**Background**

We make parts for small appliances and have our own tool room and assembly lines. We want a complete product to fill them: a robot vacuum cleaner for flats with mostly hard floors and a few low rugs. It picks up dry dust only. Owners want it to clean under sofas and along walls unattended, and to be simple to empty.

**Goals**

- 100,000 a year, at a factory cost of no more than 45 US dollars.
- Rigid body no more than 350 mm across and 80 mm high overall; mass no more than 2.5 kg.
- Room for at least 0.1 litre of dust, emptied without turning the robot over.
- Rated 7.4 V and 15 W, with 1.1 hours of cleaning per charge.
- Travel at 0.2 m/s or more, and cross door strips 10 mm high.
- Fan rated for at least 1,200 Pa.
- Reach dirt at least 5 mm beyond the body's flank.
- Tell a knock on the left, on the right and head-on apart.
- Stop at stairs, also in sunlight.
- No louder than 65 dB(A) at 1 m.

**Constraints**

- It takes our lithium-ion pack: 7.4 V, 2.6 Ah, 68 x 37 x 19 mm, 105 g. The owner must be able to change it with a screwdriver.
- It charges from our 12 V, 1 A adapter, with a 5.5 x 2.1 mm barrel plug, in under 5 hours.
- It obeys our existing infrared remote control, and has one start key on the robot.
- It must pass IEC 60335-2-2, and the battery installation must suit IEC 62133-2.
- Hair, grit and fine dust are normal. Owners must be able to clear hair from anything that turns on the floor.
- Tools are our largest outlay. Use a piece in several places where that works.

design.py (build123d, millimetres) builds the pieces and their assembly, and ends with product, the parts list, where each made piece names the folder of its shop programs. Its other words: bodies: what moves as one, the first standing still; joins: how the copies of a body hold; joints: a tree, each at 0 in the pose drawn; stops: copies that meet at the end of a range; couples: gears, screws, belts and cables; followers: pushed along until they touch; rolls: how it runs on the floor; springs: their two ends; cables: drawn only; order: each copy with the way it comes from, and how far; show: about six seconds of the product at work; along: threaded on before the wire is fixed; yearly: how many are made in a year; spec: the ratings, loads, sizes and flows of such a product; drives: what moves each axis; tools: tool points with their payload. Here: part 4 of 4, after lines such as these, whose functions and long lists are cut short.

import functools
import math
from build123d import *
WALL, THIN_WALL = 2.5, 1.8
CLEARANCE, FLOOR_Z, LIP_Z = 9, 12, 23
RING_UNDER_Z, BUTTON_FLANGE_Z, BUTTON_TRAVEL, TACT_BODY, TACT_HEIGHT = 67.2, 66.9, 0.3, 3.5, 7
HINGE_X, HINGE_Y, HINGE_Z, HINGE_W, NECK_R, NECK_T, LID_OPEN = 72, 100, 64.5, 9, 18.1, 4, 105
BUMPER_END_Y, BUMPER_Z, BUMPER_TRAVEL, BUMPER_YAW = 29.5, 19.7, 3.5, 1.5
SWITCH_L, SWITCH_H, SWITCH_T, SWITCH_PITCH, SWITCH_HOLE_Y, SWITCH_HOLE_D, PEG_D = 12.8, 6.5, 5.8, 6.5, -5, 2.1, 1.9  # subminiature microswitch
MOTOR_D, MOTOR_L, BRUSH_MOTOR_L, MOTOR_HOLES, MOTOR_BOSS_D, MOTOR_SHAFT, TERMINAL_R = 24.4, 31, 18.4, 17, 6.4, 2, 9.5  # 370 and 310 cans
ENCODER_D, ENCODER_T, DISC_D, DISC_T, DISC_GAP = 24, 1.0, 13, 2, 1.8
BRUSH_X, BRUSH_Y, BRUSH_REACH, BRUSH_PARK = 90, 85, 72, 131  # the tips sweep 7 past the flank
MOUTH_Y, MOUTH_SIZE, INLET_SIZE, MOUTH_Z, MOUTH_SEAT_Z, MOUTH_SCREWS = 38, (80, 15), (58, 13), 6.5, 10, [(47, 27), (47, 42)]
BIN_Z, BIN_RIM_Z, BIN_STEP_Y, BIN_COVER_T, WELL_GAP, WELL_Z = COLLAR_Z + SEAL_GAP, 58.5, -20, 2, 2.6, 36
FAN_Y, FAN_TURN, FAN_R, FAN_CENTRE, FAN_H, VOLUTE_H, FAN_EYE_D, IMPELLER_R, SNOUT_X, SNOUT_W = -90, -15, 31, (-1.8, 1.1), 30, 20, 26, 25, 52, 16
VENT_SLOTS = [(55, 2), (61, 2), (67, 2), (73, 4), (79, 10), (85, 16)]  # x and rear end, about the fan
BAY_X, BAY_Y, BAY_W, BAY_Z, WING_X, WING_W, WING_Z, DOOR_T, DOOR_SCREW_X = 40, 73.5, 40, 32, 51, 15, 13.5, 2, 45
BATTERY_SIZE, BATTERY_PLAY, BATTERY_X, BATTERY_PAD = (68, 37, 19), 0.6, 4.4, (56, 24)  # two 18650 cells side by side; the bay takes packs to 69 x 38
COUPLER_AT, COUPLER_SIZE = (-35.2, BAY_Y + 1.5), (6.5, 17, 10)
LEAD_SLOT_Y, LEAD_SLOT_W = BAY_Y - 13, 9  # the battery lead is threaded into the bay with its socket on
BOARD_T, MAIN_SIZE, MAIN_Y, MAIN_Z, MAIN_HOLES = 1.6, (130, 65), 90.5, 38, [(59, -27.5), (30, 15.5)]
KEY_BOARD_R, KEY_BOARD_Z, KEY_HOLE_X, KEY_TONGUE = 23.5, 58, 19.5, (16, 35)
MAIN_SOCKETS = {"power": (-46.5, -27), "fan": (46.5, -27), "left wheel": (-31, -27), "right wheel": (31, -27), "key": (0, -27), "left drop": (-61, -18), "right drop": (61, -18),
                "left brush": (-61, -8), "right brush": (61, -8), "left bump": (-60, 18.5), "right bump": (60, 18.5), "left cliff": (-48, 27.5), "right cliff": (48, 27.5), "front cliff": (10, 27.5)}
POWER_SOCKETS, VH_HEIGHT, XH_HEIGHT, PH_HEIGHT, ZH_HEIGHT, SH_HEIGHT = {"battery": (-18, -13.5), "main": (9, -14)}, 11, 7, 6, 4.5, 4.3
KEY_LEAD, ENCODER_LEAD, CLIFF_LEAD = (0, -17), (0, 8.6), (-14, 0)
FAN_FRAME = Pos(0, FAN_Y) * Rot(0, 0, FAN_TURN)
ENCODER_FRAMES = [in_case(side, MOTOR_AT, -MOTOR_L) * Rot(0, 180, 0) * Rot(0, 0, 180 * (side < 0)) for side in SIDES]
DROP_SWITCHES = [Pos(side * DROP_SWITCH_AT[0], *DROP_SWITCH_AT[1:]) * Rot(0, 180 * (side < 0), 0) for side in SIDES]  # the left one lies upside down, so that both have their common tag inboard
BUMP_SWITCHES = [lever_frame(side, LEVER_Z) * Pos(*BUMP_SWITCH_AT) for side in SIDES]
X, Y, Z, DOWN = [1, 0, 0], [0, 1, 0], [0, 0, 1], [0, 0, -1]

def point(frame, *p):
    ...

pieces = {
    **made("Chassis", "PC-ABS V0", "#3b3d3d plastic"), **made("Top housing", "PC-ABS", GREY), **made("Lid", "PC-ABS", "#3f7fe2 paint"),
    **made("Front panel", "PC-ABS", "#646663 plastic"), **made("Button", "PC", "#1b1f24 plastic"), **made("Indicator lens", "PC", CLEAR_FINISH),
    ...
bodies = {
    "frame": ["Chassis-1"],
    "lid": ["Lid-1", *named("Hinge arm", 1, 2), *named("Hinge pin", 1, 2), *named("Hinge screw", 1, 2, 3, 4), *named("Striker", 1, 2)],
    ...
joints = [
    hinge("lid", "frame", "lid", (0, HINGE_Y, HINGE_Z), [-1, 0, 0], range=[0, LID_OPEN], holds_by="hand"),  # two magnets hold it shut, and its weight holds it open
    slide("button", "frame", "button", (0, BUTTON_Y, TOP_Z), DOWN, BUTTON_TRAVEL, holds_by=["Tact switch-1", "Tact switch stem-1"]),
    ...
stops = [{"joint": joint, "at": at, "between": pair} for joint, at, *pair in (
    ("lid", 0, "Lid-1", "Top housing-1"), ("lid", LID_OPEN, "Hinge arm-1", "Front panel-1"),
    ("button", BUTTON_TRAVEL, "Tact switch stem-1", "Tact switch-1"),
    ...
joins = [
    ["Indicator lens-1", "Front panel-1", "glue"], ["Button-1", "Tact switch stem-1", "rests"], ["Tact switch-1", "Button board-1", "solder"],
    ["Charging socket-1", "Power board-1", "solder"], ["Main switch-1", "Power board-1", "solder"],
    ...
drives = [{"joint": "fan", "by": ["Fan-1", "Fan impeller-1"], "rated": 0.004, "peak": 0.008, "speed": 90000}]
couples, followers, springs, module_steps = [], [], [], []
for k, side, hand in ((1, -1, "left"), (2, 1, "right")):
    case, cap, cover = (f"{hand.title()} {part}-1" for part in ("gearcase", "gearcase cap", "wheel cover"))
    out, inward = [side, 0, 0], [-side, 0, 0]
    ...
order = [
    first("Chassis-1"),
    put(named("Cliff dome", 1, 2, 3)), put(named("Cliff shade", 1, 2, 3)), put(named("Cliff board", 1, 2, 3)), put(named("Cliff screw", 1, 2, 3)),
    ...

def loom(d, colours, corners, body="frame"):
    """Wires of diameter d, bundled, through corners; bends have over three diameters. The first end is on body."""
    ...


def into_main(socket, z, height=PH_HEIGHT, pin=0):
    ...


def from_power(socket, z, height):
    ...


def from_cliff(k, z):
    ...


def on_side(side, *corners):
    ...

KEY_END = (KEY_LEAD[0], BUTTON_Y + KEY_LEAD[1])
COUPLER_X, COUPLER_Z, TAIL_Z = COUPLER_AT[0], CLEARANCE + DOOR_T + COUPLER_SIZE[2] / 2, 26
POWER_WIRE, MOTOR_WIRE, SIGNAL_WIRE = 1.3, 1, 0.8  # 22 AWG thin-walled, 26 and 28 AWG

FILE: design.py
cables = [
    *loom(POWER_WIRE, "red white black", [*from_power("battery", 46, VH_HEIGHT), (-74, -72, 46), (-74, -62, 15), (-74, 7, 13.8), (-57, 27, 13.8), (-55, 45, 13.8), (-52, LEAD_SLOT_Y, COUPLER_Z),
                                          (COUPLER_X, LEAD_SLOT_Y, COUPLER_Z), (COUPLER_X, COUPLER_AT[1] - COUPLER_SIZE[1] / 2, COUPLER_Z)]),
    *loom(POWER_WIRE, "red white black", [(COUPLER_X, COUPLER_AT[1] + COUPLER_SIZE[1] / 2, COUPLER_Z), (COUPLER_X, BAY_Y + 17, COUPLER_Z), (COUPLER_X, BAY_Y + 17, TAIL_Z),
                                          (COUPLER_X, BAY_Y - 6, TAIL_Z), (BATTERY_X - BATTERY_SIZE[0] / 2, BAY_Y - 6, TAIL_Z)]),
    *loom(POWER_WIRE, "red red yellow black black", [*from_power("main", 48, XH_HEIGHT), (-74, -45, 48), (-73, -5, 59.5), (-73, 12, 59.5), (-58, 27, 59.5), (-58, 50, 59.5), *into_main("power", 59.5, XH_HEIGHT)]),
    *loom(MOTOR_WIRE, "red black blue yellow", [(14.5, FAN_Y + 8, 53), (50, -64, 53), (74, -52, 53), (73, -5, 59.5), (73, 12, 59.5), (58, 27, 59.5), (58, 50, 59.5), *into_main("fan", 59.5)]),
    *loom(SIGNAL_WIRE, "red white black blue", [*from_cliff(1, 53), *into_main("front cliff", 53, ZH_HEIGHT)]),
    *loom(SIGNAL_WIRE, "green white red black blue", [(*KEY_END, KEY_BOARD_Z), (*KEY_END, 51.5), (0, 103, 51.5), (24, 103, 51.5), (24, MAIN_Y + MAIN_SOCKETS["key"][1], 51.5),
                                                      *into_main("key", 51.5, ZH_HEIGHT)]),  # long enough to lift the top and unplug it
]

for k, side, hand in ((0, -1, "left"), (1, 1, "right")):
    encoder = point(ENCODER_FRAMES[k], *ENCODER_LEAD, ENCODER_T + SH_HEIGHT)
    cables += loom(SIGNAL_WIRE, "orange red white black brown", [encoder, *on_side(side, (43.6, encoder[1], encoder[2]), (44.5, 50, 59)), *into_main(f"{hand} wheel", 58)], f"{hand} wheel arm")
    cables += loom(SIGNAL_WIRE, "red white black blue", [*from_cliff(2 - 2 * k, 40), *on_side(side, (129, 62, 40), (120.8, 78.6, 40), (104, 98, 42), (72, 121, 50)), *into_main(f"{hand} cliff", 53, ZH_HEIGHT)])
    for pole, colour in ((-1, "red"), (1, "black")):
        tag = point(DROP_SWITCHES[k], -2.5 - 2.5 * pole, -SWITCH_H - 3, 0)
        way = on_side(side, (abs(tag[0]), 22.5 + pole / 2, tag[2]), (62.5 + pole / 2, 22.5 + pole / 2, 55))
        cables += loom(SIGNAL_WIRE, "green", [tag, *way, *into_main(f"{hand} drop", 54 - pole / 2, ZH_HEIGHT, -1.5 * pole)])
        terminal = BRUSH_X + side * pole * TERMINAL_R
        way = on_side(side, (terminal, BRUSH_Y - 0.8, 49.2), (terminal, 75.5 + pole / 2, 51), (68, 75.5 + pole / 2, 54))
        cables += loom(MOTOR_WIRE, colour, [*way, *into_main(f"{hand} brush", 54, pin=pole)])
        tag = point(BUMP_SWITCHES[k], -2.5 + 2.5 * pole, -SWITCH_H - 2.5, 0)
        way = [(*tag[:2], 34), *on_side(side, (69.8, 112 + pole, 34), (69.8, 112 + pole, 52))]
        cables += loom(SIGNAL_WIRE, "yellow", [tag, *way, *into_main(f"{hand} bump", 52, ZH_HEIGHT, 0.75 * pole)])

product = {
    "name": "Robot vacuum cleaner",
    "yearly": 100000,
    "pieces": pieces, "bodies": bodies, "joins": joins, "joints": joints, "stops": stops, "couples": couples, "followers": followers, "springs": springs,
    "drives": drives, "cables": cables, "order": order,
    "rolls": {"along": Y, "wheels": [["left wheel", "Tyre-1"], ["right wheel", "Tyre-2"], ["caster roller", "Caster roller-1"]]},
    "tools": [{"on": "Dust bin-1", "at": [0, 0, BIN_Z + THIN_WALL], "payload_kg": 0.05}],  # 0.1 litre of dust
    "show": [
        {"move": {"button": BUTTON_TRAVEL}, "seconds": 0.3},
        {"move": {"button": 0, "inlet flap": 45, "fan": 720}, "seconds": 0.3},
        {"move": {"roll": 300, "left brush": 1080, "right brush": 1080, "fan": 7200}, "seconds": 2, "steady": True},
        {"move": {"bumper.slide": BUMPER_TRAVEL}, "seconds": 0.3},
        {"move": {"roll": 180, "bumper.slide": 0, "caster swivel": 180, "left brush": 1440, "right brush": 1440, "fan": 10800}, "seconds": 1},
        {"move": {"lid": LID_OPEN, "inlet flap": 0}, "seconds": 1},
        {"move": {"bin handle": 90}, "seconds": 0.4},
        {"move": {"bin": 55}, "seconds": 0.8},
    ],
    "spec": {"size": [310, 310, 70], "grams": 2200, "volts": 7.4, "watts": 15, "run_hours": 1.1,
             "flows": [{"of": "air", "in": [0, MOUTH_Y, MOUTH_Z + 1], "out": point(FAN_FRAME, VENT_SLOTS[2][0], 16, CLEARANCE + 1), "open": {"inlet flap": 45}}]},
}
